We make small gripping tools for moulding shops and sell them through dealers. Customers with take-out robots want a light two-finger angular air gripper that lifts round plastic sleeves out of an open mould.

1. The sleeve is smooth, 38 mm across, and hangs upright. It can be at 70 °C with traces of release agent. Payload is 0.2 kg, moved at up to 10 m/s². No marks.
2. Take hold at least 20 mm below the sleeve's rim. When open, clear it by 5 mm on each side.
3. The mould may still hold the sleeve as the gripper shuts, with the robot up to 2.5 mm off to one side. The gripper must not fight the mould.
4. At most 95 mm from bracket face to fingertips, 80 mm wide when open, 25 mm thick with air from the top, and 100 g.
5. Air is 6 bar, 8 at most, through one 4 mm tube from the customer's 3/2 valve. Vented, the gripper stands open. Air fittings are M5, on top or, for a few frames, on the front.
6. Shut and open within 0.15 s each. Run 2 million cycles without added lubricant.
7. Brackets are plates 5 to 10 mm thick with a 10.2 to 10.5 mm hole for an M10 x 1 stem and nut. Some frames use two M4 screws 16 mm apart instead.
8. Accept a standard 4 mm round magnetic switch that reports "open".
9. Customers change worn gripping faces themselves with hand tools. One spare must fit both sides.
10. We expect 600 a year. Works cost is to stay under 60 euros with bought parts, and new tooling under 4,000 euros. We turn and mill small aluminium parts; one fitter assembles, with a hand press.

# The design

**What the sleeve asks of the grip**

1. Lifting 0.2 kg at 10 m/s² takes 0.2 × (9.8 + 10) = 4.0 N of friction. I want twice that, 8 N. Bare metal on a sleeve with release agent may give a coefficient of only 0.1. Two fingers at 16 N would then hold 3.2 N and drop it. Rubber at an assumed 0.3 holds 9.6 N, so the gripping faces are rubber.

**Two fingers that do not know of each other**

2. One upright piston with a wedge would drive both fingers together and centre the part. That is wrong here: with the robot 2.5 mm off, it would pull against the mould. Instead, two pistons lie back to back in one cross bore, with a common chamber, and each pushes its own finger's tail outward. The fingers settle on the sleeve where it is.

3. A linkage could keep the gripping faces parallel, but it adds links and pins on both sides, and the cost aim is 60 euros. Each finger therefore swings on one pin. The paddles stand parallel when open and lean in 11° on a 38 mm sleeve. The pad's lower end is slanted by the same 11°, so it lies flat at that diameter.

**Force from a 12 mm bore**

4. At 6 bar a 12 mm piston gives 0.6 × 113 = 68 N, or 62 N, rounded down, after 5 N of seal drag. The tail's contact is 16.6 mm above the pivot when gripping. The opening spring takes back 25 N × 8 mm = 200 N mm. That leaves 62 × 16.6 − 200 = 830 N mm, which I rate at 700 for pivot friction. The sleeve is held 45 mm below the pivot, so each pad presses with 16 N. A 10 mm bore would leave about 500 N mm before pivot friction, or 11 N a pad at best. That holds 6.7 N, short of the 8 N.

5. The 45 mm arm is a compromise. A longer finger reaches further down the sleeve but loses force and uses up the 95 mm.

**Stacking it all in 15 mm of thickness**

6. The body is 15 mm thick, which leaves 1.5 mm of wall beside the bore. At 8 bar the hoop stress there is 0.8 × 6 / 1.5 = 3.2 MPa. The switch groove cannot lie beside the bore, so it crosses the back above it, with 1.3 mm of metal between. This puts the bore 19.5 mm and the pivots 36 mm below the top.

7. The body is 6061-T6. It holds about 13 cm³ of metal, so steel would weigh 100 g in the body alone.

8. A 4 mm web with a 9 mm hole stands in the middle of the bore. Air enters it through a 2.5 mm drilling, and both pistons stop on it, so neither can cover the inlet.

**The fingers**

9. Each finger is one piece of 7075-T6: tail, hub, crank and paddle. At 8 bar the tail is weakest just above the hub, where it is 3.8 mm thick: 85 N × 12.4 mm / (7.85 × 3.8² / 6) = 56 MPa. 7075 has a fatigue strength of about 160 MPa, against roughly 95 for 6061; hard anodising takes a good part of either, so I want the higher one.

10. The tail ends in an 8 mm radius crown, which rolls and slides on the flat piston face through the swing. When shut on nothing, a heel lands on the slot's roof after 15°, along a flat about 5 mm long. The piston has then moved 4.5 mm, and its seal is still 2.2 mm inside the bore.

11. At 8 bar the piston, spring and sleeve all push the finger outward, with about 85 + 25 + 27 = 137 N on the 3 mm pin. Shut on nothing, the heel adds (85 × 15.8 − 28 × 8) / 5.7 = 196 N downward to 85 + 28 = 113 N sideways, about 230 N in all. That is about 11 MPa in the finger's bore. A hardened dowel in a greased, hard-anodised hole suits this, with no bush.

**Opening on a vented tube**

12. With one tube, only a spring can open the fingers. The finger fills its slot, so a torsion spring on the pin has no room. One compression spring lies between the fingers, 8 mm below the pivots, with its ends in 11 mm deep pockets. It gives 18 N open and 28 N fully shut. Open, that is 8 N at each piston, against an estimated 5 N of seal break-out. Fully shut, its wire sees 8 × 28 × 5.1 / (π × 0.9³) × 1.27 = 630 MPa, or about 670 MPa with its bending.

**Pads a customer can change**

13. Glue would keep the customer from changing pads, and screw heads could mark the sleeve. Each nitrile pad has four studs that snap behind steps in the paddle. The customer pulls them through by moulded tails and cuts these off. Both sides use the same pad.

**Air, tube and switch**

14. The 4 mm tube enters a push-in fitting on the stem. A fixed 0.5 mm orifice in the fitting softens the heel's landing. A second M5 port on the front is plugged flush. A magnet in each piston works the switch.

**Making 600 a year**

- Body: turned with its stem, then milled, bored and reamed. A casting tool would take the tooling money and still leave the bores to cut.
- Fingers: milled from bar, both alike. Inside corners are R2 or more for a 4 mm cutter.
- Pistons: turned from acetal rod, with a rim hot-staked over the magnet.
- Pads: transfer moulded, the only new mould.
- Spring: coiled from 0.9 mm wire.
- Bought: lip seals, magnets, dowels, port seals, plug, nut, fitting, tube and non-return valve.

**Assembly and service**

1. Grease the bores, seals, pins, crowns and spring pockets for life.
2. Stake a magnet into each piston, the two with unlike poles facing, and fit the seals. Push one piston in from each side, magnet first.
3. Pull the pads into the paddles.
4. Set the first finger in the slot, press in its pin and seat the spring.
5. Take the spring's free end into the second finger. Slide its heel along the slot's roof until it butts on the other heel. The hole is then within 0.3 mm of its seat; a slave pin from the back holds it while the dowel goes in.
6. Fit plug, nut, fitting and tube, each port with its seal. Test for leaks and cycle. Pack the non-return valve with the gripper.

**Check against the brief**

1. Payload 0.2 kg: 9.6 N of hold against 4.0 N. With the sleeve 2.5 mm off, the further-shut finger drops to about 14 N, and the two still hold over 8 N. This rests on the assumed friction: to be tested. Pad pressure is 16 N / (15 × 6 mm) = 0.18 MPa; marking to be tested. Nitrile is good to about 100 °C, so it stands the sleeve's 70 °C; both tests need a hot sleeve.
2. Reach: met with the robot centred, the middle of the grip lies 23.5 mm below the rim and its upper edge 20.5 mm. At 2.5 mm off, the wider-standing finger bears about 19.5 mm below the rim, so the robot has to go 1 mm lower; the fingers leave room for that. Opening: met with the robot centred, 52 mm between pads, 7 mm a side; 4.5 mm is left on the near side when it is 2.5 mm off, or barely 5 mm in the pad's hollow. The buyer is to be asked whether the 5 mm holds there too; if so, the paddles must stand further apart.
3. Off-centre part: met, about 3.3 mm either way, with a few newtons of side push left on the mould. The price is that nothing sets the sleeve back to centre afterwards; seal and pivot friction keep it where it was gripped.
4. Size: met, 86 of 95 mm to the tips at the heel stop, 70 of 80 mm wide and 20 of 25 mm thick. Mass: met by estimate, 72 g bare and about 82 g with plug, nut and fitting, against 100 g.
5. Air: supply, tube and ports met; fitting and tube are rated for 10 bar against 8, and both ports are M5. Opening when vented rests on the estimated 5 N of seal break-out against the spring's 8 N: to be tested. If the supply fails, the part would drop. A push-in non-return valve for 4 mm tube therefore comes in the box. The customer fits it ahead of the 3/2 valve, where it keeps the air in while that valve stays on; between valve and gripper it would stop the venting. A thicker supply line needs one of its own size. Its holding time is to be tested, and the model leaves the valve out. With it fitted, shutting off the supply alone leaves the fingers shut and under pressure, so the 3/2 valve is switched off before pads are changed. A front fitting stands 18 mm proud and leaves no room for M4 heads on that face, so such a gripper hangs by its stem.
6. Times: estimated at 0.06 s to full force and 0.1 s to open; to be tested. Two million cycles: to be tested. The spring has least in hand when the fingers often shut on nothing. A fitting without the orifice needs a flow control in the line.
7. Mounting: met. The 17 mm stem takes a 10 mm plate and the 3 mm nut, and two 4.3 mm holes 16 mm apart take the M4 screws. For the stem, the top fitting and the nut come off first, as neither passes the bracket's hole.
8. Switch: the 4.2 mm groove takes it; its reading is to be tested. It cannot tell a held part from a missed one.
9. Pads: met in form; the change is to be tried by hand. They lie flat only near 38 mm.
10. Cost: not costed; parts and labour have to be summed against 60 euros before release, and the non-return valve's price counts in it. Single-pin fingers, like parts on both sides and metal cut from bar serve it. The pad mould is the only new mould; its price is still to come and, with the hot-staking punch, has to stay under 4,000 euros.

design.py (build123d, millimetres) builds the pieces and their assembly, and ends with product, the parts list, where each made piece names the folder of its shop programs. Its other words: bodies: what moves as one, the first standing still; joins: how the copies of a body hold; joints: a tree, each at 0 in the pose drawn; after: joints that move first; loose: taken away before the rest moves; stops: copies that meet at the end of a range; followers: pushed along until they touch; springs: their two ends; order: each copy with the way it comes from, and how far; show: about six seconds of the product at work; stands: false if it is held, hung or bolted down; mounted: what a wall, door or bench holds; set: formed after fitting; tube: a soft hose that may be pinched shut; prop: only held or worked on; part_of: the larger machine; yearly: how many are made in a year; spec: the ratings, loads, sizes and flows of such a product; drives: what moves each axis; tools: tool points with their payload.

FILE: design.py
"""Miniature single-acting angular air gripper with padded paddle fingers.

X runs through the thickness from the plug face to the back, Y across the wide face, Z up the stem.
"""
import math

from build123d import *


EDGE = 0.3  # edge break

# Body: a turned blank with two flats. Depths count down from its top face.
BODY_D = 30
BODY_T = 15
BODY_H = 47
BODY_END_R = 7.5
STEM_D, STEM_PITCH = 10, 1  # M10 x 1 for the bracket's lock nut
STEM_ALLOWANCE = 0.1  # the whole thread form is cut so far under size: 6g once anodised (pitch diameter 9.27)
STEM_L = 17
STEM_CHAMFER = 0.7
RELIEF_D, RELIEF_L = 8.5, 2
MOUNT_D, MOUNT_PITCH, MOUNT_DEPTH = 4.3, 16, 4  # for two M4 screws
PORT_D, PORT_PITCH, PORT_CORE = 5, 0.8, 4.2  # M5 air ports
STEM_TAP_L = 7
STEM_CORE_L = 19
PLUG_DEPTH = 5.5
PLUG_SEAT_D, PLUG_SEAT_L = 8.5, 1.5  # takes the plug's head or the fitting's foot
PLUG_TAP_L, PLUG_CORE_L = 6.3, 7.8
AIR_D = 2.5
DRILL_POINT = 140
BORE_D = 12  # H8, Ra 0.4
BORE_DEPTH = 19.5
MOUTH_D = 12.6  # clears the seal as it passes the slot's edges
LEAD_ANGLE = 30  # lead-in for the seal
WEB_T, WEB_HOLE_D = 4, 9  # pierced web that stops both pistons
SLOT_W = 8
SLOT_FLOOR_Y = 13.3
SLOT_ROOF = 5  # above the pivots
PIVOT_Y, PIVOT_DEPTH = 10, 36
PIN_D = 3
PIN_SEAT_D = 2.98  # press fit
GROOVE_D, GROOVE_MOUTH = 4.2, 2.5  # C-groove for a 4 mm round magnetic switch
GROOVE_X, GROOVE_DEPTH = 5, 11.5

# Finger: drawn fully open about its pivot, Y outward and Z up.
SWING = 15  # from open to the heel stop
GRIP = 11  # shut so far on the work
FINGER_W = SLOT_W - 0.15  # 0.11 of play once both are anodised
PIVOT_HOLE_D = 3.06  # the hard coat closes it to a running fit of 3.03
TAIL_TOP, TAIL_TIP_Y = 21, 3
NOSE_R, NOSE_Y, NOSE_Z = 8, 8, 18.5  # crown that bears on the piston: radius and centre
NOSE_FOOT = 14.2
RELIEF_Y, RELIEF_TOP = 4.2, 12  # clears the lip of the bore
BACK_Y, BACK_TOP, BACK_FOOT = 8, 10, -8.7
BACK_R, CRANK_R, BELLY_R, CORNER_R = 15, 8, 5, 0.8
INSIDE_R = 2.1  # inside corners take a 4 mm cutter
HUB_TOP = 4
HEEL_R = PIVOT_Y - 0.1  # the heel's end is round about the pivot and runs 0.2 clear of the other heel
HEEL_FOOT = 1.2  # below the pivot when gripping
HUB_FACE, HUB_FACE_TOP = 8.5, 2.5  # spring face, inward of the pivot and below it when gripping
HUB_FOOT, BELLY_Y = 12, 2  # the hub's underside, and where the belly leaves it, when gripping
HEEL_HOLE_D, HEEL_HOLE_Y = 4.5, 5.8  # lightens the heel
PIVOT_LEAD = 0.5  # lead-in for the pin
KNEE = (23.9, -13.9)
ARMPIT_Z = -17.3
PADDLE_Y, PADDLE_T = 21, 4
PADDLE_W, PADDLE_H, PADDLE_TOP = 20, 25, -20
PADDLE_ROOT_R = 2
NECK_TOP = -16  # the lever's edge break runs out here
STUD_PITCH_X, STUD_PITCH_Z = 11, 12.5
STUD_HOLE_D, STUD_LEAD = 3, 0.5  # countersunk on the pad's side
STUD_SEAT_D, STUD_SEAT_L = 4.5, 2.5
POCKET_D, POCKET_L, POCKET_DROP = 6.3, 11, 8  # the two pockets guide 22 of the spring's 25 mm when gripping
POCKET_RISE, POCKET_RISE_L = 0.8, 2.5  # an oblong mouth for off-centre work; the round bore behind it stops the spring buckling

# Pad
PAD_T, PAD_CORNER_R, PAD_EDGE_R = 5, 1, 0.6
HOLLOW_R, HOLLOW_DEPTH, HOLLOW_BLEND = 20, 1.5, 4  # crossed hollows for round work
SADDLE_T = 3.3  # rubber under the saddle at the pad's tip; it slants by GRIP, and lies flat on the work for 6 mm
SADDLE_MID = 3  # the middle of that patch, from the tip
STUD_TIP_D = 2.6
STUD_HEAD_D, STUD_HEAD_L, STUD_BARB_L = 4.3, 2.6, 0.6  # locks 0.65 a side behind the step
STUD_STRETCH = 0.2  # the neck is so much shorter than its hole, and draws the pad tight
STUD_ROOT = 0.4
PULL_TAIL_L = 12  # moulded on each stud to pull its head through, then cut off flush

# Piston
PISTON_D = BORE_D - 0.1
PISTON_L = PIVOT_Y + NOSE_Y - NOSE_R - WEB_T / 2
PISTON_CHAMFER = 0.4
SEAL_GROOVE_D, SEAL_GROOVE_W, SEAL_LAND = 9, 2.5, 1.6  # groove for a 9 x 12 mini Y lip seal
SEAL_L, SEAL_HEEL_L, SEAL_LIP_T, SEAL_FLARE = 2.1, 1, 0.45, 0.15  # each lip is bent in by its flare
MAGNET_D, MAGNET_L = 6, 3  # a switch in the C-groove reads "open" from it; it is no part-present sensor
MAGNET_SEAT_D = 6.15  # slip fit
LIP_D, LIP_T = 5, 0.6  # hot-staked over the magnet
RIM_W, RIM_H = 0.6, 0.55  # the turned rim that becomes the lip

# Opening spring: 18 N open, 25 N gripping, 28 N shut, which is 8, 12 and 13 N at each piston.
# Vented, the greased lip seal runs at about 2 N and breaks out at 5 N.
# Its wire works between 230 and 670 MPa, bending included, within the fatigue limit of unpeened EN 10270-1 DH.
SPRING_D, SPRING_WIRE, SPRING_COILS, SPRING_FREE = 6, 0.9, 21, 35.5
SPRING_L = 2 * (PIVOT_Y - HUB_FACE + POCKET_L)

# Bought air parts
PORT_THREAD_L = 5
PORT_SEAL_BORE, PORT_SEAL_CORD = 5, 1
GLAND_D, GLAND_L = 7.4, 0.8
PLUG_HEAD_D, PLUG_KEY, PLUG_KEY_L = 8, 3, 2
NUT_AF, NUT_T, NUT_LIFT, NUT_TURN = 13, 3, 4, 39
NUT_SINK = 0.5
FITTING_AF, FITTING_HEX_L, FITTING_L, FITTING_TURN = 10, 13.4, 15.5, 5
FITTING_FOOT_D, FITTING_FOOT_L = 8.2, 1.8  # seats in either port, with the hexagon clear of the face
FITTING_COLLAR_D, FITTING_BEVEL = 9.7, 20
ORIFICE_D, ORIFICE_L = 0.5, 1  # throttles the stroke: at 6 bar a heel lands with under 5 mJ
SLEEVE_D, SLEEVE_L, SLEEVE_SUNK = 7, 8, 4
SLEEVE_FLANGE_D, SLEEVE_FLANGE_T = 9.3, 2
COLLET_D, COLLET_L, COLLET_BITE = 7.8, 1.5, 0.1
TUBE_SEAL_CORD, TUBE_SEAL_Z = 1.5, 8
TUBE_D, TUBE_L = 4, 60
TUBE_BORE, TUBE_SEAT = 2.5, 4

# The work: a plastic sleeve
WORK_D, WORK_H, WORK_BORE = 38, 58, 30
WORK_NECK_D, WORK_NECK_L = 35, 3
WORK_STEP_D, WORK_STEP_L = 29, 15

TOP = 115  # the body's top face above the table; the pads then hold the sleeve 23.5 below its rim
RATED_BAR, MAX_BAR = 6, 8
SEAL_DRAG = 5  # N a piston, under pressure
PISTON_SPEED = 300  # mm/s, as the orifice lets it shut
GRIP_TORQUE = 700  # N mm a finger at the rated pressure: 16 N on each saddle, 45 mm from the pivot

UP = (Align.CENTER, Align.CENTER, Align.MIN)
DOWN = (Align.CENTER, Align.CENTER, Align.MAX)
PADDLE_MID = PADDLE_TOP - PADDLE_H / 2
PADDLE_BACK = PADDLE_Y + PADDLE_T
LEAD_L = (MOUTH_D - BORE_D) / 2 / math.tan(math.radians(LEAD_ANGLE))


def on_finger(y, z, shut):
    """The finger's own (y, z) of a place that is measured from the pivot with the finger shut so far."""
    a = math.radians(shut)
    return y * math.cos(a) - z * math.sin(a), y * math.sin(a) + z * math.cos(a)


def stroke(shut):
    """How far the piston stands off the web with the finger shut so far."""
    return on_finger(NOSE_Y, NOSE_Z, -shut)[0] - NOSE_Y


def point_length(d):
    return d / 2 / math.tan(math.radians(DRILL_POINT / 2))


def make_body():
    r, rs = BODY_D / 2, STEM_D / 2
    with BuildPart() as body:
        # turned blank with its stem
        with BuildSketch(Plane.XZ) as blank:
            Polygon((0, -BODY_H), (r, -BODY_H), (r, 0), (RELIEF_D / 2, 0), (RELIEF_D / 2, RELIEF_L),
                    (rs, RELIEF_L + rs - RELIEF_D / 2), (rs, STEM_L - STEM_CHAMFER), (rs - STEM_CHAMFER, STEM_L),
                    (0, STEM_L), align=None)
            fillet(blank.vertices().group_by(Axis.X)[-1].sort_by(Axis.Y)[0], BODY_END_R)
        revolve(axis=Axis.Z)
        # flats
        Box(BODY_T, 2 * BODY_D, 4 * BODY_H, mode=Mode.INTERSECT)
        top = body.faces().filter_by(Plane.XY).filter_by_position(Axis.Z, -0.01, 0.01)[0]
        chamfer(top.outer_wire().edges(), EDGE)
        # stem port and the air drilling down to the web
        with BuildSketch(Plane.XZ):
            core_end = STEM_L - STEM_CORE_L
            Polygon((0, STEM_L), (0, -BORE_DEPTH), (AIR_D / 2, -BORE_DEPTH),
                    (AIR_D / 2, core_end - point_length(PORT_CORE - AIR_D)), (PORT_CORE / 2, core_end),
                    (PORT_CORE / 2, STEM_L - STEM_TAP_L), (PORT_D / 2, STEM_L - STEM_TAP_L), (PORT_D / 2, STEM_L), align=None)
        revolve(axis=Axis.Z, mode=Mode.SUBTRACT)
        # face port with the plug's seat
        with BuildSketch(Plane.XY.offset(-PLUG_DEPTH)):
            face, seat = -BODY_T / 2, PLUG_SEAT_L - BODY_T / 2
            Polygon((face, 0), (seat + PLUG_CORE_L + point_length(PORT_CORE), 0), (seat + PLUG_CORE_L, PORT_CORE / 2),
                    (seat + PLUG_TAP_L, PORT_CORE / 2), (seat + PLUG_TAP_L, PORT_D / 2), (seat, PORT_D / 2),
                    (seat, PLUG_SEAT_D / 2), (face, PLUG_SEAT_D / 2), align=None)
        revolve(axis=Axis((0, 0, -PLUG_DEPTH), (1, 0, 0)), mode=Mode.SUBTRACT)
        # cross bore: a cylinder at each end with its lead-in, the pierced web between them
        with BuildSketch(Plane.XY.offset(-BORE_DEPTH)):
            Polygon((0, 0), (WEB_HOLE_D / 2, 0), (WEB_HOLE_D / 2, WEB_T / 2), (BORE_D / 2, WEB_T / 2),
                    (BORE_D / 2, SLOT_FLOOR_Y - LEAD_L), (MOUTH_D / 2, SLOT_FLOOR_Y), (MOUTH_D / 2, r + 1), (0, r + 1), align=None)
            mirror(about=Plane.XZ)
        revolve(axis=Axis((0, 0, -BORE_DEPTH), (0, 1, 0)), mode=Mode.SUBTRACT)
        # finger slot through the lower end, and a channel up each side for the tails
        with BuildSketch(Plane.YZ):
            roof = SLOT_ROOF - PIVOT_DEPTH
            Polygon((0, -BODY_H), (r + 1, -BODY_H), (r + 1, -BORE_DEPTH), (SLOT_FLOOR_Y, -BORE_DEPTH),
                    (SLOT_FLOOR_Y, roof), (0, roof), align=None)
            mirror(about=Plane.YZ)
        extrude(amount=SLOT_W / 2, both=True, mode=Mode.SUBTRACT)
        # switch groove across the back
        with BuildSketch(Plane.XZ):
            with Locations((GROOVE_X, -GROOVE_DEPTH)):
                Circle(GROOVE_D / 2)
                Rectangle(GROOVE_D, GROOVE_MOUTH, align=(Align.MIN, Align.CENTER))
        extrude(amount=r, both=True, mode=Mode.SUBTRACT)
        # mounting holes and pin seats, chamfered at both faces
        for side in (-1, 1):
            with Locations(Plane((side * BODY_T / 2, 0, 0), x_dir=(0, side, 0), z_dir=(side, 0, 0))):
                with Locations((-MOUNT_PITCH / 2, -MOUNT_DEPTH), (MOUNT_PITCH / 2, -MOUNT_DEPTH)):
                    CounterSinkHole(MOUNT_D / 2, MOUNT_D / 2 + EDGE, BODY_T / 2, 90)
                with Locations((-PIVOT_Y, -PIVOT_DEPTH), (PIVOT_Y, -PIVOT_DEPTH)):
                    CounterSinkHole(PIN_SEAT_D / 2, PIN_SEAT_D / 2 + EDGE, BODY_T / 2, 90)
    return body.part


def finger_outline(inside_r=INSIDE_R):
    """The finger from the side, in (y, z): tail, hub with its heel, crank and paddle."""
    def nose(z):
        return NOSE_Y - math.sqrt(NOSE_R ** 2 - (z - NOSE_Z) ** 2), z

    def heel(z, shut):
        return on_finger(-math.sqrt(HEEL_R ** 2 - z ** 2), z, shut)

    # the heel's top lies flat on the slot's roof at the end of the swing
    swing = math.radians(SWING)
    heel_root = ((HUB_TOP * math.cos(swing) - SLOT_ROOF) / math.sin(swing), HUB_TOP)
    heel_tip, heel_foot = heel(SLOT_ROOF, SWING), heel(-HEEL_FOOT, GRIP)
    foot = PADDLE_TOP - PADDLE_H
    upper = [
        (nose(NOSE_FOOT), 2 * CORNER_R), ((RELIEF_Y, RELIEF_TOP), inside_r), ((RELIEF_Y, HUB_TOP), inside_r),
        (heel_root, 0), (heel_tip, CORNER_R / 2),
    ]
    lower = [
        (heel_foot, CORNER_R), (on_finger(-HUB_FACE, -HUB_FACE_TOP, GRIP), inside_r),
        (on_finger(-HUB_FACE, -HUB_FOOT, GRIP), CORNER_R / 2), (on_finger(-BELLY_Y, -HUB_FOOT, GRIP), BELLY_R),
        ((PADDLE_Y, ARMPIT_Z), inside_r), ((PADDLE_Y, foot), 0), ((PADDLE_BACK, foot), 0),
        ((PADDLE_BACK, PADDLE_TOP + 1), 0), (KNEE, CORNER_R), ((BACK_Y, BACK_FOOT), CRANK_R),
        ((BACK_Y, BACK_TOP), BACK_R), ((TAIL_TIP_Y, TAIL_TOP), CORNER_R), (nose(TAIL_TOP), CORNER_R),
    ]
    with BuildSketch() as outline:
        with BuildLine():
            Polyline([at for at, _ in upper])
            ThreePointArc(heel_tip, (-HEEL_R, 0), heel_foot)
            Polyline([at for at, _ in lower])
            ThreePointArc(nose(TAIL_TOP), nose(NOSE_Z), nose(NOSE_FOOT))
        make_face()
        for at, radius in upper + lower:
            if radius:
                fillet(outline.vertices().sort_by_distance((*at, 0))[0], radius)
    return outline.sketch


def make_finger():
    outline = finger_outline()
    neck = PADDLE_TOP + PADDLE_ROOT_R
    with BuildPart() as finger:
        # paddle, blended into the neck
        with BuildSketch(Plane.XZ):
            with Locations((0, PADDLE_MID)):
                Rectangle(PADDLE_W, PADDLE_H)
            with Locations((0, PADDLE_TOP)):
                Rectangle(FINGER_W + 2 * PADDLE_ROOT_R, PADDLE_ROOT_R, align=(Align.CENTER, Align.MIN))
                Rectangle(FINGER_W, NECK_TOP - PADDLE_TOP, align=(Align.CENTER, Align.MIN))
            with Locations((0, neck)), GridLocations(FINGER_W + 2 * PADDLE_ROOT_R, 0, 2, 1):
                Circle(PADDLE_ROOT_R, mode=Mode.SUBTRACT)
        extrude(amount=-2 * PADDLE_BACK)
        with BuildSketch(Plane.YZ):
            add(outline)
        extrude(amount=PADDLE_W, both=True, mode=Mode.INTERSECT)
        ends = finger.faces().filter_by(Plane.YZ).group_by(Axis.X)
        chamfer(ends[0].edges() + ends[-1].edges(), EDGE)
        # lever, with its edges broken
        with BuildPart() as lever:
            with BuildSketch(Plane.YZ):
                add(outline)
            extrude(amount=FINGER_W / 2, both=True)
            flanks = lever.faces().filter_by(Plane.YZ)
            chamfer(flanks.edges(), EDGE)
        # pivot, and the hole that lightens the heel
        for side in (-1, 1):
            with Locations(Plane((side * FINGER_W / 2, 0, 0), z_dir=(side, 0, 0))):
                CounterSinkHole(PIVOT_HOLE_D / 2, PIVOT_HOLE_D / 2 + PIVOT_LEAD, FINGER_W / 2, 90)
            with Locations(Plane((side * FINGER_W / 2, *on_finger(-HEEL_HOLE_Y, 0, GRIP)), z_dir=(side, 0, 0))):
                CounterSinkHole(HEEL_HOLE_D / 2, HEEL_HOLE_D / 2 + EDGE, FINGER_W / 2, 90)
        # spring pocket
        mouth = Plane((0, *on_finger(-HUB_FACE, -POCKET_DROP, GRIP)), x_dir=(0, *on_finger(0, 1, GRIP)),
                      z_dir=(0, *on_finger(-1, 0, GRIP)))
        with Locations(mouth):
            Hole(POCKET_D / 2, POCKET_L)
        with BuildSketch(mouth):
            SlotCenterPoint((POCKET_RISE / 2, 0), (POCKET_RISE, 0), POCKET_D)
        extrude(amount=-POCKET_RISE_L, mode=Mode.SUBTRACT)
        chamfer(finger.faces().filter_by(mouth).sort_by_distance(mouth.origin)[0].inner_wires()[0].edges(), EDGE)
        # stepped holes for the pad's studs
        with Locations(Plane((0, PADDLE_BACK, PADDLE_MID), x_dir=(1, 0, 0), z_dir=(0, 1, 0))):
            with GridLocations(STUD_PITCH_X, STUD_PITCH_Z, 2, 2):
                Hole(STUD_HOLE_D / 2, PADDLE_T)
                CounterSinkHole(STUD_SEAT_D / 2, STUD_SEAT_D / 2 + EDGE, STUD_SEAT_L, 90)
                with Locations((0, 0, -PADDLE_T)):
                    Cone(STUD_HOLE_D / 2 + STUD_LEAD, STUD_HOLE_D / 2, STUD_LEAD, align=UP, mode=Mode.SUBTRACT)
    return finger.part


def make_pad(trimmed=True):
    """Its back lies on z = 0 with the studs above; Y runs along the paddle to its tip. As moulded, the studs have pull tails."""
    neck = PADDLE_T - STUD_SEAT_L - STUD_STRETCH
    hollow = HOLLOW_DEPTH - PAD_T - HOLLOW_R

    def inboard(at):
        return abs(at.X) < (PADDLE_W - PAD_CORNER_R) / 2 and abs(at.Y) < (PADDLE_H - PAD_CORNER_R) / 2

    with BuildPart() as pad:
        with BuildSketch():
            RectangleRounded(PADDLE_W, PADDLE_H, PAD_CORNER_R)
        extrude(amount=-PAD_T)
        with Locations((0, 0, hollow)):
            Cylinder(HOLLOW_R, 2 * PADDLE_W, rotation=(0, 90, 0), mode=Mode.SUBTRACT)
            Cylinder(HOLLOW_R, PADDLE_H, rotation=(90, 0, 0), align=UP, mode=Mode.SUBTRACT)
        # toward the tip the lengthwise hollow slants: a saddle that stands upright when gripping
        with Locations(Pos(0, PADDLE_H / 2, -SADDLE_T) * Rot(GRIP, 0, 0) * Pos(0, 0, -HOLLOW_R)):
            Cylinder(HOLLOW_R, 2 * PADDLE_H, rotation=(90, 0, 0), mode=Mode.SUBTRACT)
        # the four lands run smoothly into the hollows, and the rim is rounded
        lands = pad.faces().filter_by(Plane.XY).group_by(Axis.Z)[0]
        fillet([edge for edge in lands.edges() if inboard(edge.center())], HOLLOW_BLEND)
        rim = pad.edges().filter_by_position(Axis.Z, -PAD_T - 0.1, 0.1 - SADDLE_T)
        fillet([edge for edge in rim if not inboard(edge.center())], PAD_EDGE_R)
        # studs: their heads lock behind the steps in the paddle
        with GridLocations(STUD_PITCH_X, STUD_PITCH_Z, 2, 2):
            Cone(STUD_HOLE_D / 2 + STUD_ROOT, STUD_HOLE_D / 2, STUD_ROOT, align=UP)
            Cylinder(STUD_HOLE_D / 2, neck, align=UP)
            with Locations((0, 0, neck)):
                Cylinder(STUD_HEAD_D / 2, STUD_BARB_L, align=UP)
            with Locations((0, 0, neck + STUD_BARB_L)):
                Cone(STUD_HEAD_D / 2, STUD_TIP_D / 2, STUD_HEAD_L - STUD_BARB_L, align=UP)
            if not trimmed:
                with Locations((0, 0, neck + STUD_HEAD_L)):
                    Cylinder(STUD_TIP_D / 2, PULL_TAIL_L, align=UP)
    return pad.part


def make_piston(staked=True):
    """Along Z from its air side to the face that pushes the tail. Before staking, a rim stands round the magnet's seat."""
    r, c, groove, seat = PISTON_D / 2, PISTON_CHAMFER, SEAL_GROOVE_D / 2, MAGNET_SEAT_D / 2
    lip = [(seat, LIP_T), (LIP_D / 2, LIP_T), (LIP_D / 2, 0)]
    rim = [(seat, EDGE - RIM_H), (seat + EDGE, -RIM_H), (seat + RIM_W, -RIM_H), (seat + RIM_W, 0)]
    with BuildPart() as piston:
        with BuildSketch(Plane.XZ):
            Polygon((0, LIP_T + MAGNET_L), (seat, LIP_T + MAGNET_L), *(lip if staked else rim),
                    (r - c, 0), (r, c), (r, SEAL_LAND), (groove, SEAL_LAND), (groove, SEAL_LAND + SEAL_GROOVE_W),
                    (r, SEAL_LAND + SEAL_GROOVE_W), (r, PISTON_L - c), (r - c, PISTON_L), (0, PISTON_L), align=None)
        revolve(axis=Axis.Z)
    return piston.part


def make_spring():
    with BuildPart() as spring:
        with BuildSketch():
            Circle(SPRING_D / 2)
            Circle(SPRING_D / 2 - SPRING_WIRE, mode=Mode.SUBTRACT)
        extrude(amount=SPRING_L)
    return spring.part


def make_pivot_pin():
    with BuildPart() as pin:
        Cylinder(PIN_D / 2, BODY_T, align=UP)
        chamfer(pin.edges().filter_by(GeomType.CIRCLE), EDGE)
    return pin.part


def make_piston_seal():
    """Its heel lies on z = 0, and both lips point down, toward the air."""
    inner, outer = SEAL_GROOVE_D / 2, BORE_D / 2
    inner_tip, outer_tip = inner - SEAL_FLARE, outer + SEAL_FLARE
    with BuildPart() as seal:
        with BuildSketch(Plane.XZ):
            Polygon((inner, 0), (inner, -SEAL_HEEL_L), (inner_tip, -SEAL_L), (inner_tip + SEAL_LIP_T, -SEAL_L),
                    ((inner + outer) / 2, -SEAL_HEEL_L), (outer_tip - SEAL_LIP_T, -SEAL_L), (outer_tip, -SEAL_L),
                    (PISTON_D / 2, -SEAL_HEEL_L), (PISTON_D / 2, 0), align=None)
        revolve(axis=Axis.Z)
    return seal.part


def make_port_seal():
    with BuildPart() as seal:
        Torus((PORT_SEAL_BORE + PORT_SEAL_CORD) / 2, PORT_SEAL_CORD / 2)
    return seal.part


def make_magnet():
    with BuildPart() as magnet:
        Cylinder(MAGNET_D / 2, MAGNET_L, align=UP)
    return magnet.part


def make_port_plug():
    """Its head bears on z = 0."""
    r, head = PORT_D / 2, PLUG_HEAD_D / 2
    with BuildPart() as plug:
        with BuildSketch(Plane.XZ):
            Polygon((0, -PORT_THREAD_L), (r - EDGE, -PORT_THREAD_L), (r, EDGE - PORT_THREAD_L), (r, GLAND_L),
                    (GLAND_D / 2, GLAND_L), (GLAND_D / 2, 0), (head, 0), (head, PLUG_SEAT_L - EDGE),
                    (head - EDGE, PLUG_SEAT_L), (0, PLUG_SEAT_L), align=None)
        revolve(axis=Axis.Z)
        with BuildSketch(Plane.XY.offset(PLUG_SEAT_L)):
            RegularPolygon(PLUG_KEY / 2, 6, major_radius=False)
        extrude(amount=-PLUG_KEY_L, mode=Mode.SUBTRACT)
    return plug.part


def make_lock_nut():
    r, flat, corner = STEM_D / 2, NUT_AF / 2, NUT_AF / math.sqrt(3)
    bevel = (corner - flat) * math.tan(math.radians(30))
    with BuildPart() as nut:
        with BuildSketch(Plane.XZ):
            Polygon((r + NUT_SINK, 0), (flat - 0.1, 0), (corner - 0.1, bevel), (corner - 0.1, NUT_T - bevel), (flat - 0.1, NUT_T),
                    (r + NUT_SINK, NUT_T), (r, NUT_T - NUT_SINK), (r, NUT_SINK), align=None)
        revolve(axis=Axis.Z)
        with BuildSketch():
            RegularPolygon(corner, 6)
        extrude(amount=NUT_T, mode=Mode.INTERSECT)
    return nut.part


def make_fitting():
    """Its shoulder bears on z = 0."""
    r, corner = PORT_D / 2, FITTING_AF / math.sqrt(3) - 0.15
    foot, collar, socket = FITTING_FOOT_D / 2, FITTING_COLLAR_D / 2, FITTING_L - SLEEVE_SUNK
    bevel = (corner - foot) * math.tan(math.radians(FITTING_BEVEL))
    with BuildPart() as fitting:
        with BuildSketch(Plane.XZ):
            Polygon((AIR_D / 2, ORIFICE_L - PORT_THREAD_L), (ORIFICE_D / 2, ORIFICE_L - PORT_THREAD_L), (ORIFICE_D / 2, -PORT_THREAD_L),
                    (r - EDGE, -PORT_THREAD_L), (r, EDGE - PORT_THREAD_L), (r, GLAND_L),
                    (GLAND_D / 2, GLAND_L), (GLAND_D / 2, 0), (foot, 0), (foot, FITTING_FOOT_L), (corner, FITTING_FOOT_L + bevel),
                    (corner, FITTING_HEX_L - corner + collar), (collar, FITTING_HEX_L), (collar, FITTING_L - EDGE),
                    (collar - EDGE, FITTING_L), (SLEEVE_D / 2 + 2 * EDGE, FITTING_L), (SLEEVE_D / 2, FITTING_L - 2 * EDGE),
                    (SLEEVE_D / 2, socket + COLLET_L), (COLLET_D / 2, socket + COLLET_L), (COLLET_D / 2, socket - COLLET_L),
                    (TUBE_D / 2, socket - COLLET_L), (TUBE_D / 2, TUBE_SEAT), (AIR_D / 2, TUBE_SEAT), align=None)
            with Locations((TUBE_D / 2, TUBE_SEAL_Z)):
                Rectangle(0.85 * TUBE_SEAL_CORD, TUBE_SEAL_CORD + 0.5, align=(Align.MIN, Align.CENTER), mode=Mode.SUBTRACT)
        revolve(axis=Axis.Z)
        with BuildSketch():
            RegularPolygon(FITTING_AF / 2, 6, major_radius=False)
        extrude(amount=FITTING_L, both=True, mode=Mode.INTERSECT)
    return fitting.part


def make_release_sleeve():
    with BuildPart() as sleeve:
        Cylinder(SLEEVE_D / 2, SLEEVE_L, align=UP)
        Cylinder(COLLET_D / 2, COLLET_L, align=UP)
        with Locations((0, 0, SLEEVE_L)):
            Cylinder(SLEEVE_FLANGE_D / 2, SLEEVE_FLANGE_T, align=DOWN)
            fillet(sleeve.edges().filter_by(GeomType.CIRCLE).group_by(SortBy.RADIUS)[-1], EDGE)
            CounterSinkHole(TUBE_D / 2, TUBE_D / 2 + 2 * EDGE, SLEEVE_L - COLLET_L, 90)
            Hole((TUBE_D - COLLET_BITE) / 2, SLEEVE_L)
    return sleeve.part


def make_tube_seal():
    with BuildPart() as seal:
        Torus((TUBE_D + TUBE_SEAL_CORD) / 2, TUBE_SEAL_CORD / 2)
    return seal.part


def make_air_tube():
    with BuildPart() as tube:
        with BuildSketch():
            Circle(TUBE_D / 2)
            Circle(TUBE_BORE / 2, mode=Mode.SUBTRACT)
        extrude(amount=TUBE_L)
    return tube.part


def make_workpiece():
    r, neck, shoulder = WORK_D / 2, WORK_NECK_D / 2, WORK_H - WORK_NECK_L
    with BuildPart() as work:
        with BuildSketch(Plane.XZ):
            Polygon((WORK_STEP_D / 2, 0), (r - 1, 0), (r, 1), (r, shoulder - 1), (r - 1, shoulder), (neck, shoulder),
                    (neck, WORK_H - 0.5), (neck - 0.5, WORK_H), (WORK_BORE / 2, WORK_H), (WORK_BORE / 2, WORK_H - WORK_STEP_L),
                    (WORK_STEP_D / 2, WORK_H - WORK_STEP_L), align=None)
        revolve(axis=Axis.Z)
    return work.part


BORE_Z, PIVOT_Z, STEM_TOP = TOP - BORE_DEPTH, TOP - PIVOT_DEPTH, TOP + STEM_L
SPRING_Z = PIVOT_Z - POCKET_DROP

if __name__ == "__main__":
    finger, pad, piston, pin = make_finger(), make_pad(), make_piston(), make_pivot_pin()
    piston_seal, port_seal, magnet = make_piston_seal(), make_port_seal(), make_magnet()
    sides = [Rot(0, 0, 0), Rot(0, 0, 180)]  # left, right
    at_finger = Pos(0, PIVOT_Y, PIVOT_Z) * Rot(-GRIP, 0, 0)
    at_pad = at_finger * Pos(0, PADDLE_Y, PADDLE_MID) * Rot(-90, 0, 0)
    at_piston = Pos(0, WEB_T / 2 + stroke(GRIP), BORE_Z) * Rot(-90, 0, 0)
    at_plug = Pos(PLUG_SEAT_L - BODY_T / 2, 0, TOP - PLUG_DEPTH) * Rot(0, -90, 0)
    at_fitting = Pos(0, 0, STEM_TOP) * Rot(0, 0, FITTING_TURN)
    assembly = Compound(children=[
        Pos(0, 0, TOP) * make_body(),  # Body-1
        *[side * at_finger * finger for side in sides],  # Finger
        *[side * at_pad * pad for side in sides],  # Pad
        *[side * at_piston * piston for side in sides],  # Piston
        *[side * at_piston * Pos(0, 0, SEAL_LAND + SEAL_GROOVE_W) * piston_seal for side in sides],  # Piston seal
        *[side * at_piston * Pos(0, 0, LIP_T) * magnet for side in sides],  # Magnet
        *[side * Pos(-BODY_T / 2, PIVOT_Y, PIVOT_Z) * Rot(0, 90, 0) * pin for side in sides],  # Pivot pin
        Pos(0, -SPRING_L / 2, SPRING_Z) * Rot(-90, 0, 0) * make_spring(),  # Spring-1
        at_plug * make_port_plug(),  # Port plug-1
        *[port * Pos(0, 0, GLAND_L / 2) * port_seal for port in (at_plug, at_fitting)],  # Port seal
        Pos(0, 0, TOP + NUT_LIFT) * Rot(0, 0, NUT_TURN) * make_lock_nut(),  # Lock nut-1
        at_fitting * make_fitting(),  # Fitting-1
        at_fitting * Pos(0, 0, FITTING_L - SLEEVE_SUNK) * make_release_sleeve(),  # Release sleeve-1
        at_fitting * Pos(0, 0, TUBE_SEAL_Z) * make_tube_seal(),  # Tube seal-1
        at_fitting * Pos(0, 0, TUBE_SEAT) * make_air_tube(),  # Air tube-1
        make_workpiece(),  # Workpiece-1
    ])

OPEN, SHUT = -stroke(GRIP), stroke(SWING) - stroke(GRIP)  # piston travel from the gripping pose
SADDLE_Y, SADDLE_Z = on_finger(PADDLE_Y - SADDLE_T, PADDLE_TOP - PADDLE_H, -GRIP)  # the saddle's lower end, from the pivot
SIDES = [("left", 1, 1), ("right", 2, -1)]  # name, copy number, way along Y
FITTING = f"straight push-in air fitting M5 for 4 mm tube, with {ORIFICE_D} mm fixed orifice, nickel-plated brass, 10 bar"


def thrust(bar):
    return math.floor(bar / 10 * math.pi * BORE_D ** 2 / 4 - SEAL_DRAG)


def thread(male, d, pitch, start, end):
    return {"male": male, "d": d, "pitch": pitch, "from": start, "to": end}


def pistons(travel):
    return {f"{side} piston": travel for side, _, _ in SIDES}


port_thread = thread(True, PORT_D, PORT_PITCH, [0, 0, 0], [0, 0, -PORT_THREAD_L])

product = {
    "name": "Angular air gripper with padded fingers",
    "yearly": 600,
    "part_of": "take-out robot",
    "stands": False,
    "mounted": ["Body-1"],  # in use, by its stem and nut or by two M4 screws
    "pieces": {
        "Body": {"folder": "body", "material": "aluminium 6061-T6", "finish": "#7a716e anodised aluminium", "threads": [
            thread(True, STEM_D, STEM_PITCH, [0, 0, STEM_L], [0, 0, RELIEF_L]),
            thread(False, PORT_D, PORT_PITCH, [0, 0, STEM_L], [0, 0, STEM_L - STEM_TAP_L]),
            thread(False, PORT_D, PORT_PITCH, [PLUG_SEAT_L - BODY_T / 2, 0, -PLUG_DEPTH],
                   [PLUG_SEAT_L + PLUG_TAP_L - BODY_T / 2, 0, -PLUG_DEPTH])]},
        "Finger": {"folder": "finger", "material": "aluminium 7075-T6", "finish": "#85776f anodised aluminium"},
        "Pad": {"folder": "pad", "material": "rubber NBR", "finish": "#1c2a8c rubber"},
        "Piston": {"folder": "piston", "material": "acetal (POM)", "finish": "white plastic", "set": True},
        "Spring": {"folder": "spring", "material": "spring steel", "finish": "steel"},
        "Piston seal": {"bought": "pneumatic lip seal, mini Y section, 9 x 12 x 2.1, greased", "material": "rubber NBR"},
        "Port seal": {"bought": "ORING 5x1", "material": "rubber NBR"},
        "Magnet": {"bought": "MAGNET 6x3"},  # neodymium; the two face each other with unlike poles
        "Pivot pin": {"bought": "hardened and ground dowel pin 3 m6 x 15", "material": "bearing steel 100Cr6",
                      "finish": "#d6d3cf ground steel"},
        "Port plug": {"bought": "M5 blanking plug with hexagon socket, nickel-plated brass", "material": "brass C360",
                      "finish": "nickel", "threads": [port_thread]},
        "Lock nut": {"bought": "thin lock nut M10x1, 13 across flats, nickel-plated steel", "material": "mild steel S235",
                     "finish": "nickel", "threads": [thread(False, STEM_D, STEM_PITCH, [0, 0, 0], [0, 0, NUT_T])]},
        "Fitting": {"bought": FITTING, "material": "brass C360", "finish": "nickel", "grams": 6, "threads": [port_thread]},
        "Release sleeve": {"bought": FITTING, "material": "brass C360", "finish": "nickel", "grams": 1},
        "Tube seal": {"bought": FITTING, "material": "rubber NBR"},
        "Air tube": {"bought": "polyurethane air tube 4 x 2.5, 10 bar", "material": "TPU", "finish": "black plastic", "tube": TUBE_D},
        "Workpiece": {"bought": "moulded plastic sleeve, 38 mm", "material": "PVC", "finish": "white plastic", "prop": True},
    },
    "bodies": {
        "body": ["Body-1"],
        "work": ["Workpiece-1"],
        **{f"{side} piston": [f"Piston-{n}", f"Piston seal-{n}", f"Magnet-{n}"] for side, n, _ in SIDES},
        **{f"{side} finger": [f"Finger-{n}", f"Pad-{n}"] for side, n, _ in SIDES},
    },
    "joins": [
        *[[f"Pivot pin-{n}", "Body-1", "press"] for _, n, _ in SIDES],
        *[[f"Piston-{n}", f"Magnet-{n}", "stake"] for _, n, _ in SIDES],
        *[[f"Pad-{n}", f"Finger-{n}", "snap"] for _, n, _ in SIDES],
        ["Air tube-1", "Release sleeve-1", "press"],  # the collet's teeth grip the tube until the sleeve is pushed
    ],
    "joints": [
        *[{"name": f"{side} piston", "type": "slide", "on": "body", "moves": f"{side} piston",
           "at": [0, way * PIVOT_Y, BORE_Z], "axis": [0, way, 0], "range": [OPEN, SHUT]} for side, _, way in SIDES],
        *[{"name": f"{side} finger", "type": "hinge", "on": "body", "moves": f"{side} finger",
           "at": [0, way * PIVOT_Y, PIVOT_Z], "axis": [-way, 0, 0], "range": [-GRIP, SWING - GRIP]} for side, _, way in SIDES],
        {"name": "work", "type": "slide", "on": "body", "moves": "work", "at": [0, 0, WORK_H], "axis": [1, 0, 0],
         "range": [0, WORK_D], "loose": True, "after": pistons(OPEN)},
    ],
    "followers": [{"joint": f"{side} finger", "between": [f"Finger-{n}", f"Piston-{n}"], "toward": -1} for side, n, _ in SIDES],
    "stops": [
        *[{"joint": f"{side} piston", "at": OPEN, "between": [f"Piston-{n}", "Body-1"]} for side, n, _ in SIDES],
        *[{"joint": f"{side} finger", "at": SWING - GRIP, "between": [f"Finger-{n}", "Body-1"]} for side, n, _ in SIDES],
    ],
    "springs": [{"copy": "Spring-1", "from": ["right finger", [0, -SPRING_L / 2, SPRING_Z]],
                 "to": ["left finger", [0, SPRING_L / 2, SPRING_Z]]}],
    # Supply: filtered air, dry or oiled, at 6 bar (8 at most) from an outside 3/2 valve, through the 4 mm tube, the
    # fitting's orifice and the stem to the one chamber between the pistons; 1 cm3 a cycle. Full force comes in 0.06 s.
    # Venting the tube lets the spring open the fingers in 0.1 s. Fed from the face port, the gripper is held by its stem.
    # The non-return valve from the box goes ahead of the 3/2 valve, in the customer's line.
    # Nothing is electric: the groove for a switch is left empty.
    # The ratings are the outward push less the seal's drag. One valve works both pistons, and air only shuts
    "drives": [{"joint": f"{side} piston", "by": ["Body-1", f"Piston-{n}"], "rated": thrust(RATED_BAR), "peak": thrust(MAX_BAR),
                "speed": PISTON_SPEED} for side, n, _ in SIDES],
    # both pads share the payload
    "tools": [{"on": "Pad-1", "at": [0, PIVOT_Y + SADDLE_Y, PIVOT_Z + SADDLE_Z + SADDLE_MID], "payload_kg": 0.2}],
    # Bores, seals, pins, noses and spring pockets are greased for life with pneumatic grease as they go together.
    # Each pad's studs are pulled home by their tails, which are then cut off.
    "order": [
        {"put": ["Body-1"]},
        *[step for side, n, way in SIDES for step in (
            {"group": f"{side} piston", "steps": [
                {"put": [f"Piston-{n}"]},
                {"put": [f"Magnet-{n}"], "from": [0, -way, 0], "travel": 8},
                {"put": [f"Piston seal-{n}"], "from": [0, -way, 0], "travel": 8}]},
            {"put": [f"@{side} piston"], "from": [0, way, 0], "travel": 20},
            {"group": f"{side} finger", "steps": [
                {"put": [f"Finger-{n}"]},
                {"put": [f"Pad-{n}"], "from": [0, *on_finger(-way, 0, -way * GRIP)], "travel": 10}]})],
        {"put": ["@left finger"], "from": [0, 1, 0], "travel": 25},
        {"put": ["Pivot pin-1"], "from": [-1, 0, 0], "travel": 20},
        {"put": ["Spring-1"], "from": [0, -1, 0], "travel": 30},
        # Its pocket takes the spring's end before any load comes. Its heel slides along the slot's roof until it butts
        # on the other heel: the hole then lies 0.3 off the seat at most, and a slave pin from the back keeps it there.
        {"put": ["@right finger"], "from": [0, -1, 0], "travel": 25},
        {"put": ["Pivot pin-2"], "from": [-1, 0, 0], "travel": 20},
        {"put": ["Port seal-1"], "from": [-1, 0, 0], "travel": 8},
        {"put": ["Port plug-1"], "from": [-1, 0, 0], "travel": 12},
        {"put": ["Lock nut-1"], "from": [0, 0, 1], "travel": 18},
        {"put": ["Port seal-2"], "from": [0, 0, 1], "travel": 8},
        {"put": ["Fitting-1", "Release sleeve-1", "Tube seal-1"], "from": [0, 0, 1], "travel": 12},
        {"put": ["Air tube-1"], "from": [0, 0, 1], "travel": 20},
        {"put": ["Workpiece-1"], "from": [1, 0, 0], "travel": WORK_D},
    ],
    "show": [
        {"move": pistons(OPEN), "seconds": 1},  # vented: the spring lets the work go
        {"move": {"work": WORK_D}, "seconds": 1},
        {"move": pistons(SHUT), "seconds": 1},  # shut on nothing, to the heel stops
        {"move": pistons(OPEN), "seconds": 1},
        {"move": {"work": 0}, "seconds": 1},
        {"move": pistons(0), "seconds": 1},  # the next piece is gripped
    ],
    "spec": {
        "grams": 72,
        "mates": [["Body-1", "M10x1"], ["Body-1", "M5"]],
        "work": [{"drive": f"{side} piston", "by": "fluid", "out": f"{side} finger", "travel": SWING, "newtons": GRIP_TORQUE,
                  "rated": thrust(RATED_BAR)} for side, _, _ in SIDES],
        "loads": [{"in": "Body-1", "bar": MAX_BAR},
                  *[{"joint": f"{side} piston", "newtons": thrust(MAX_BAR)} for side, _, _ in SIDES]],
        "flows": [{"of": "air", "bar": MAX_BAR, "in": [0, 0, STEM_TOP + TUBE_SEAT + TUBE_L - 2], "out": [0, 0, BORE_Z],
                   "bore": ORIFICE_D}],  # the orifice is meant to be the narrowest place; the rest is 2.5 or more
    },
}
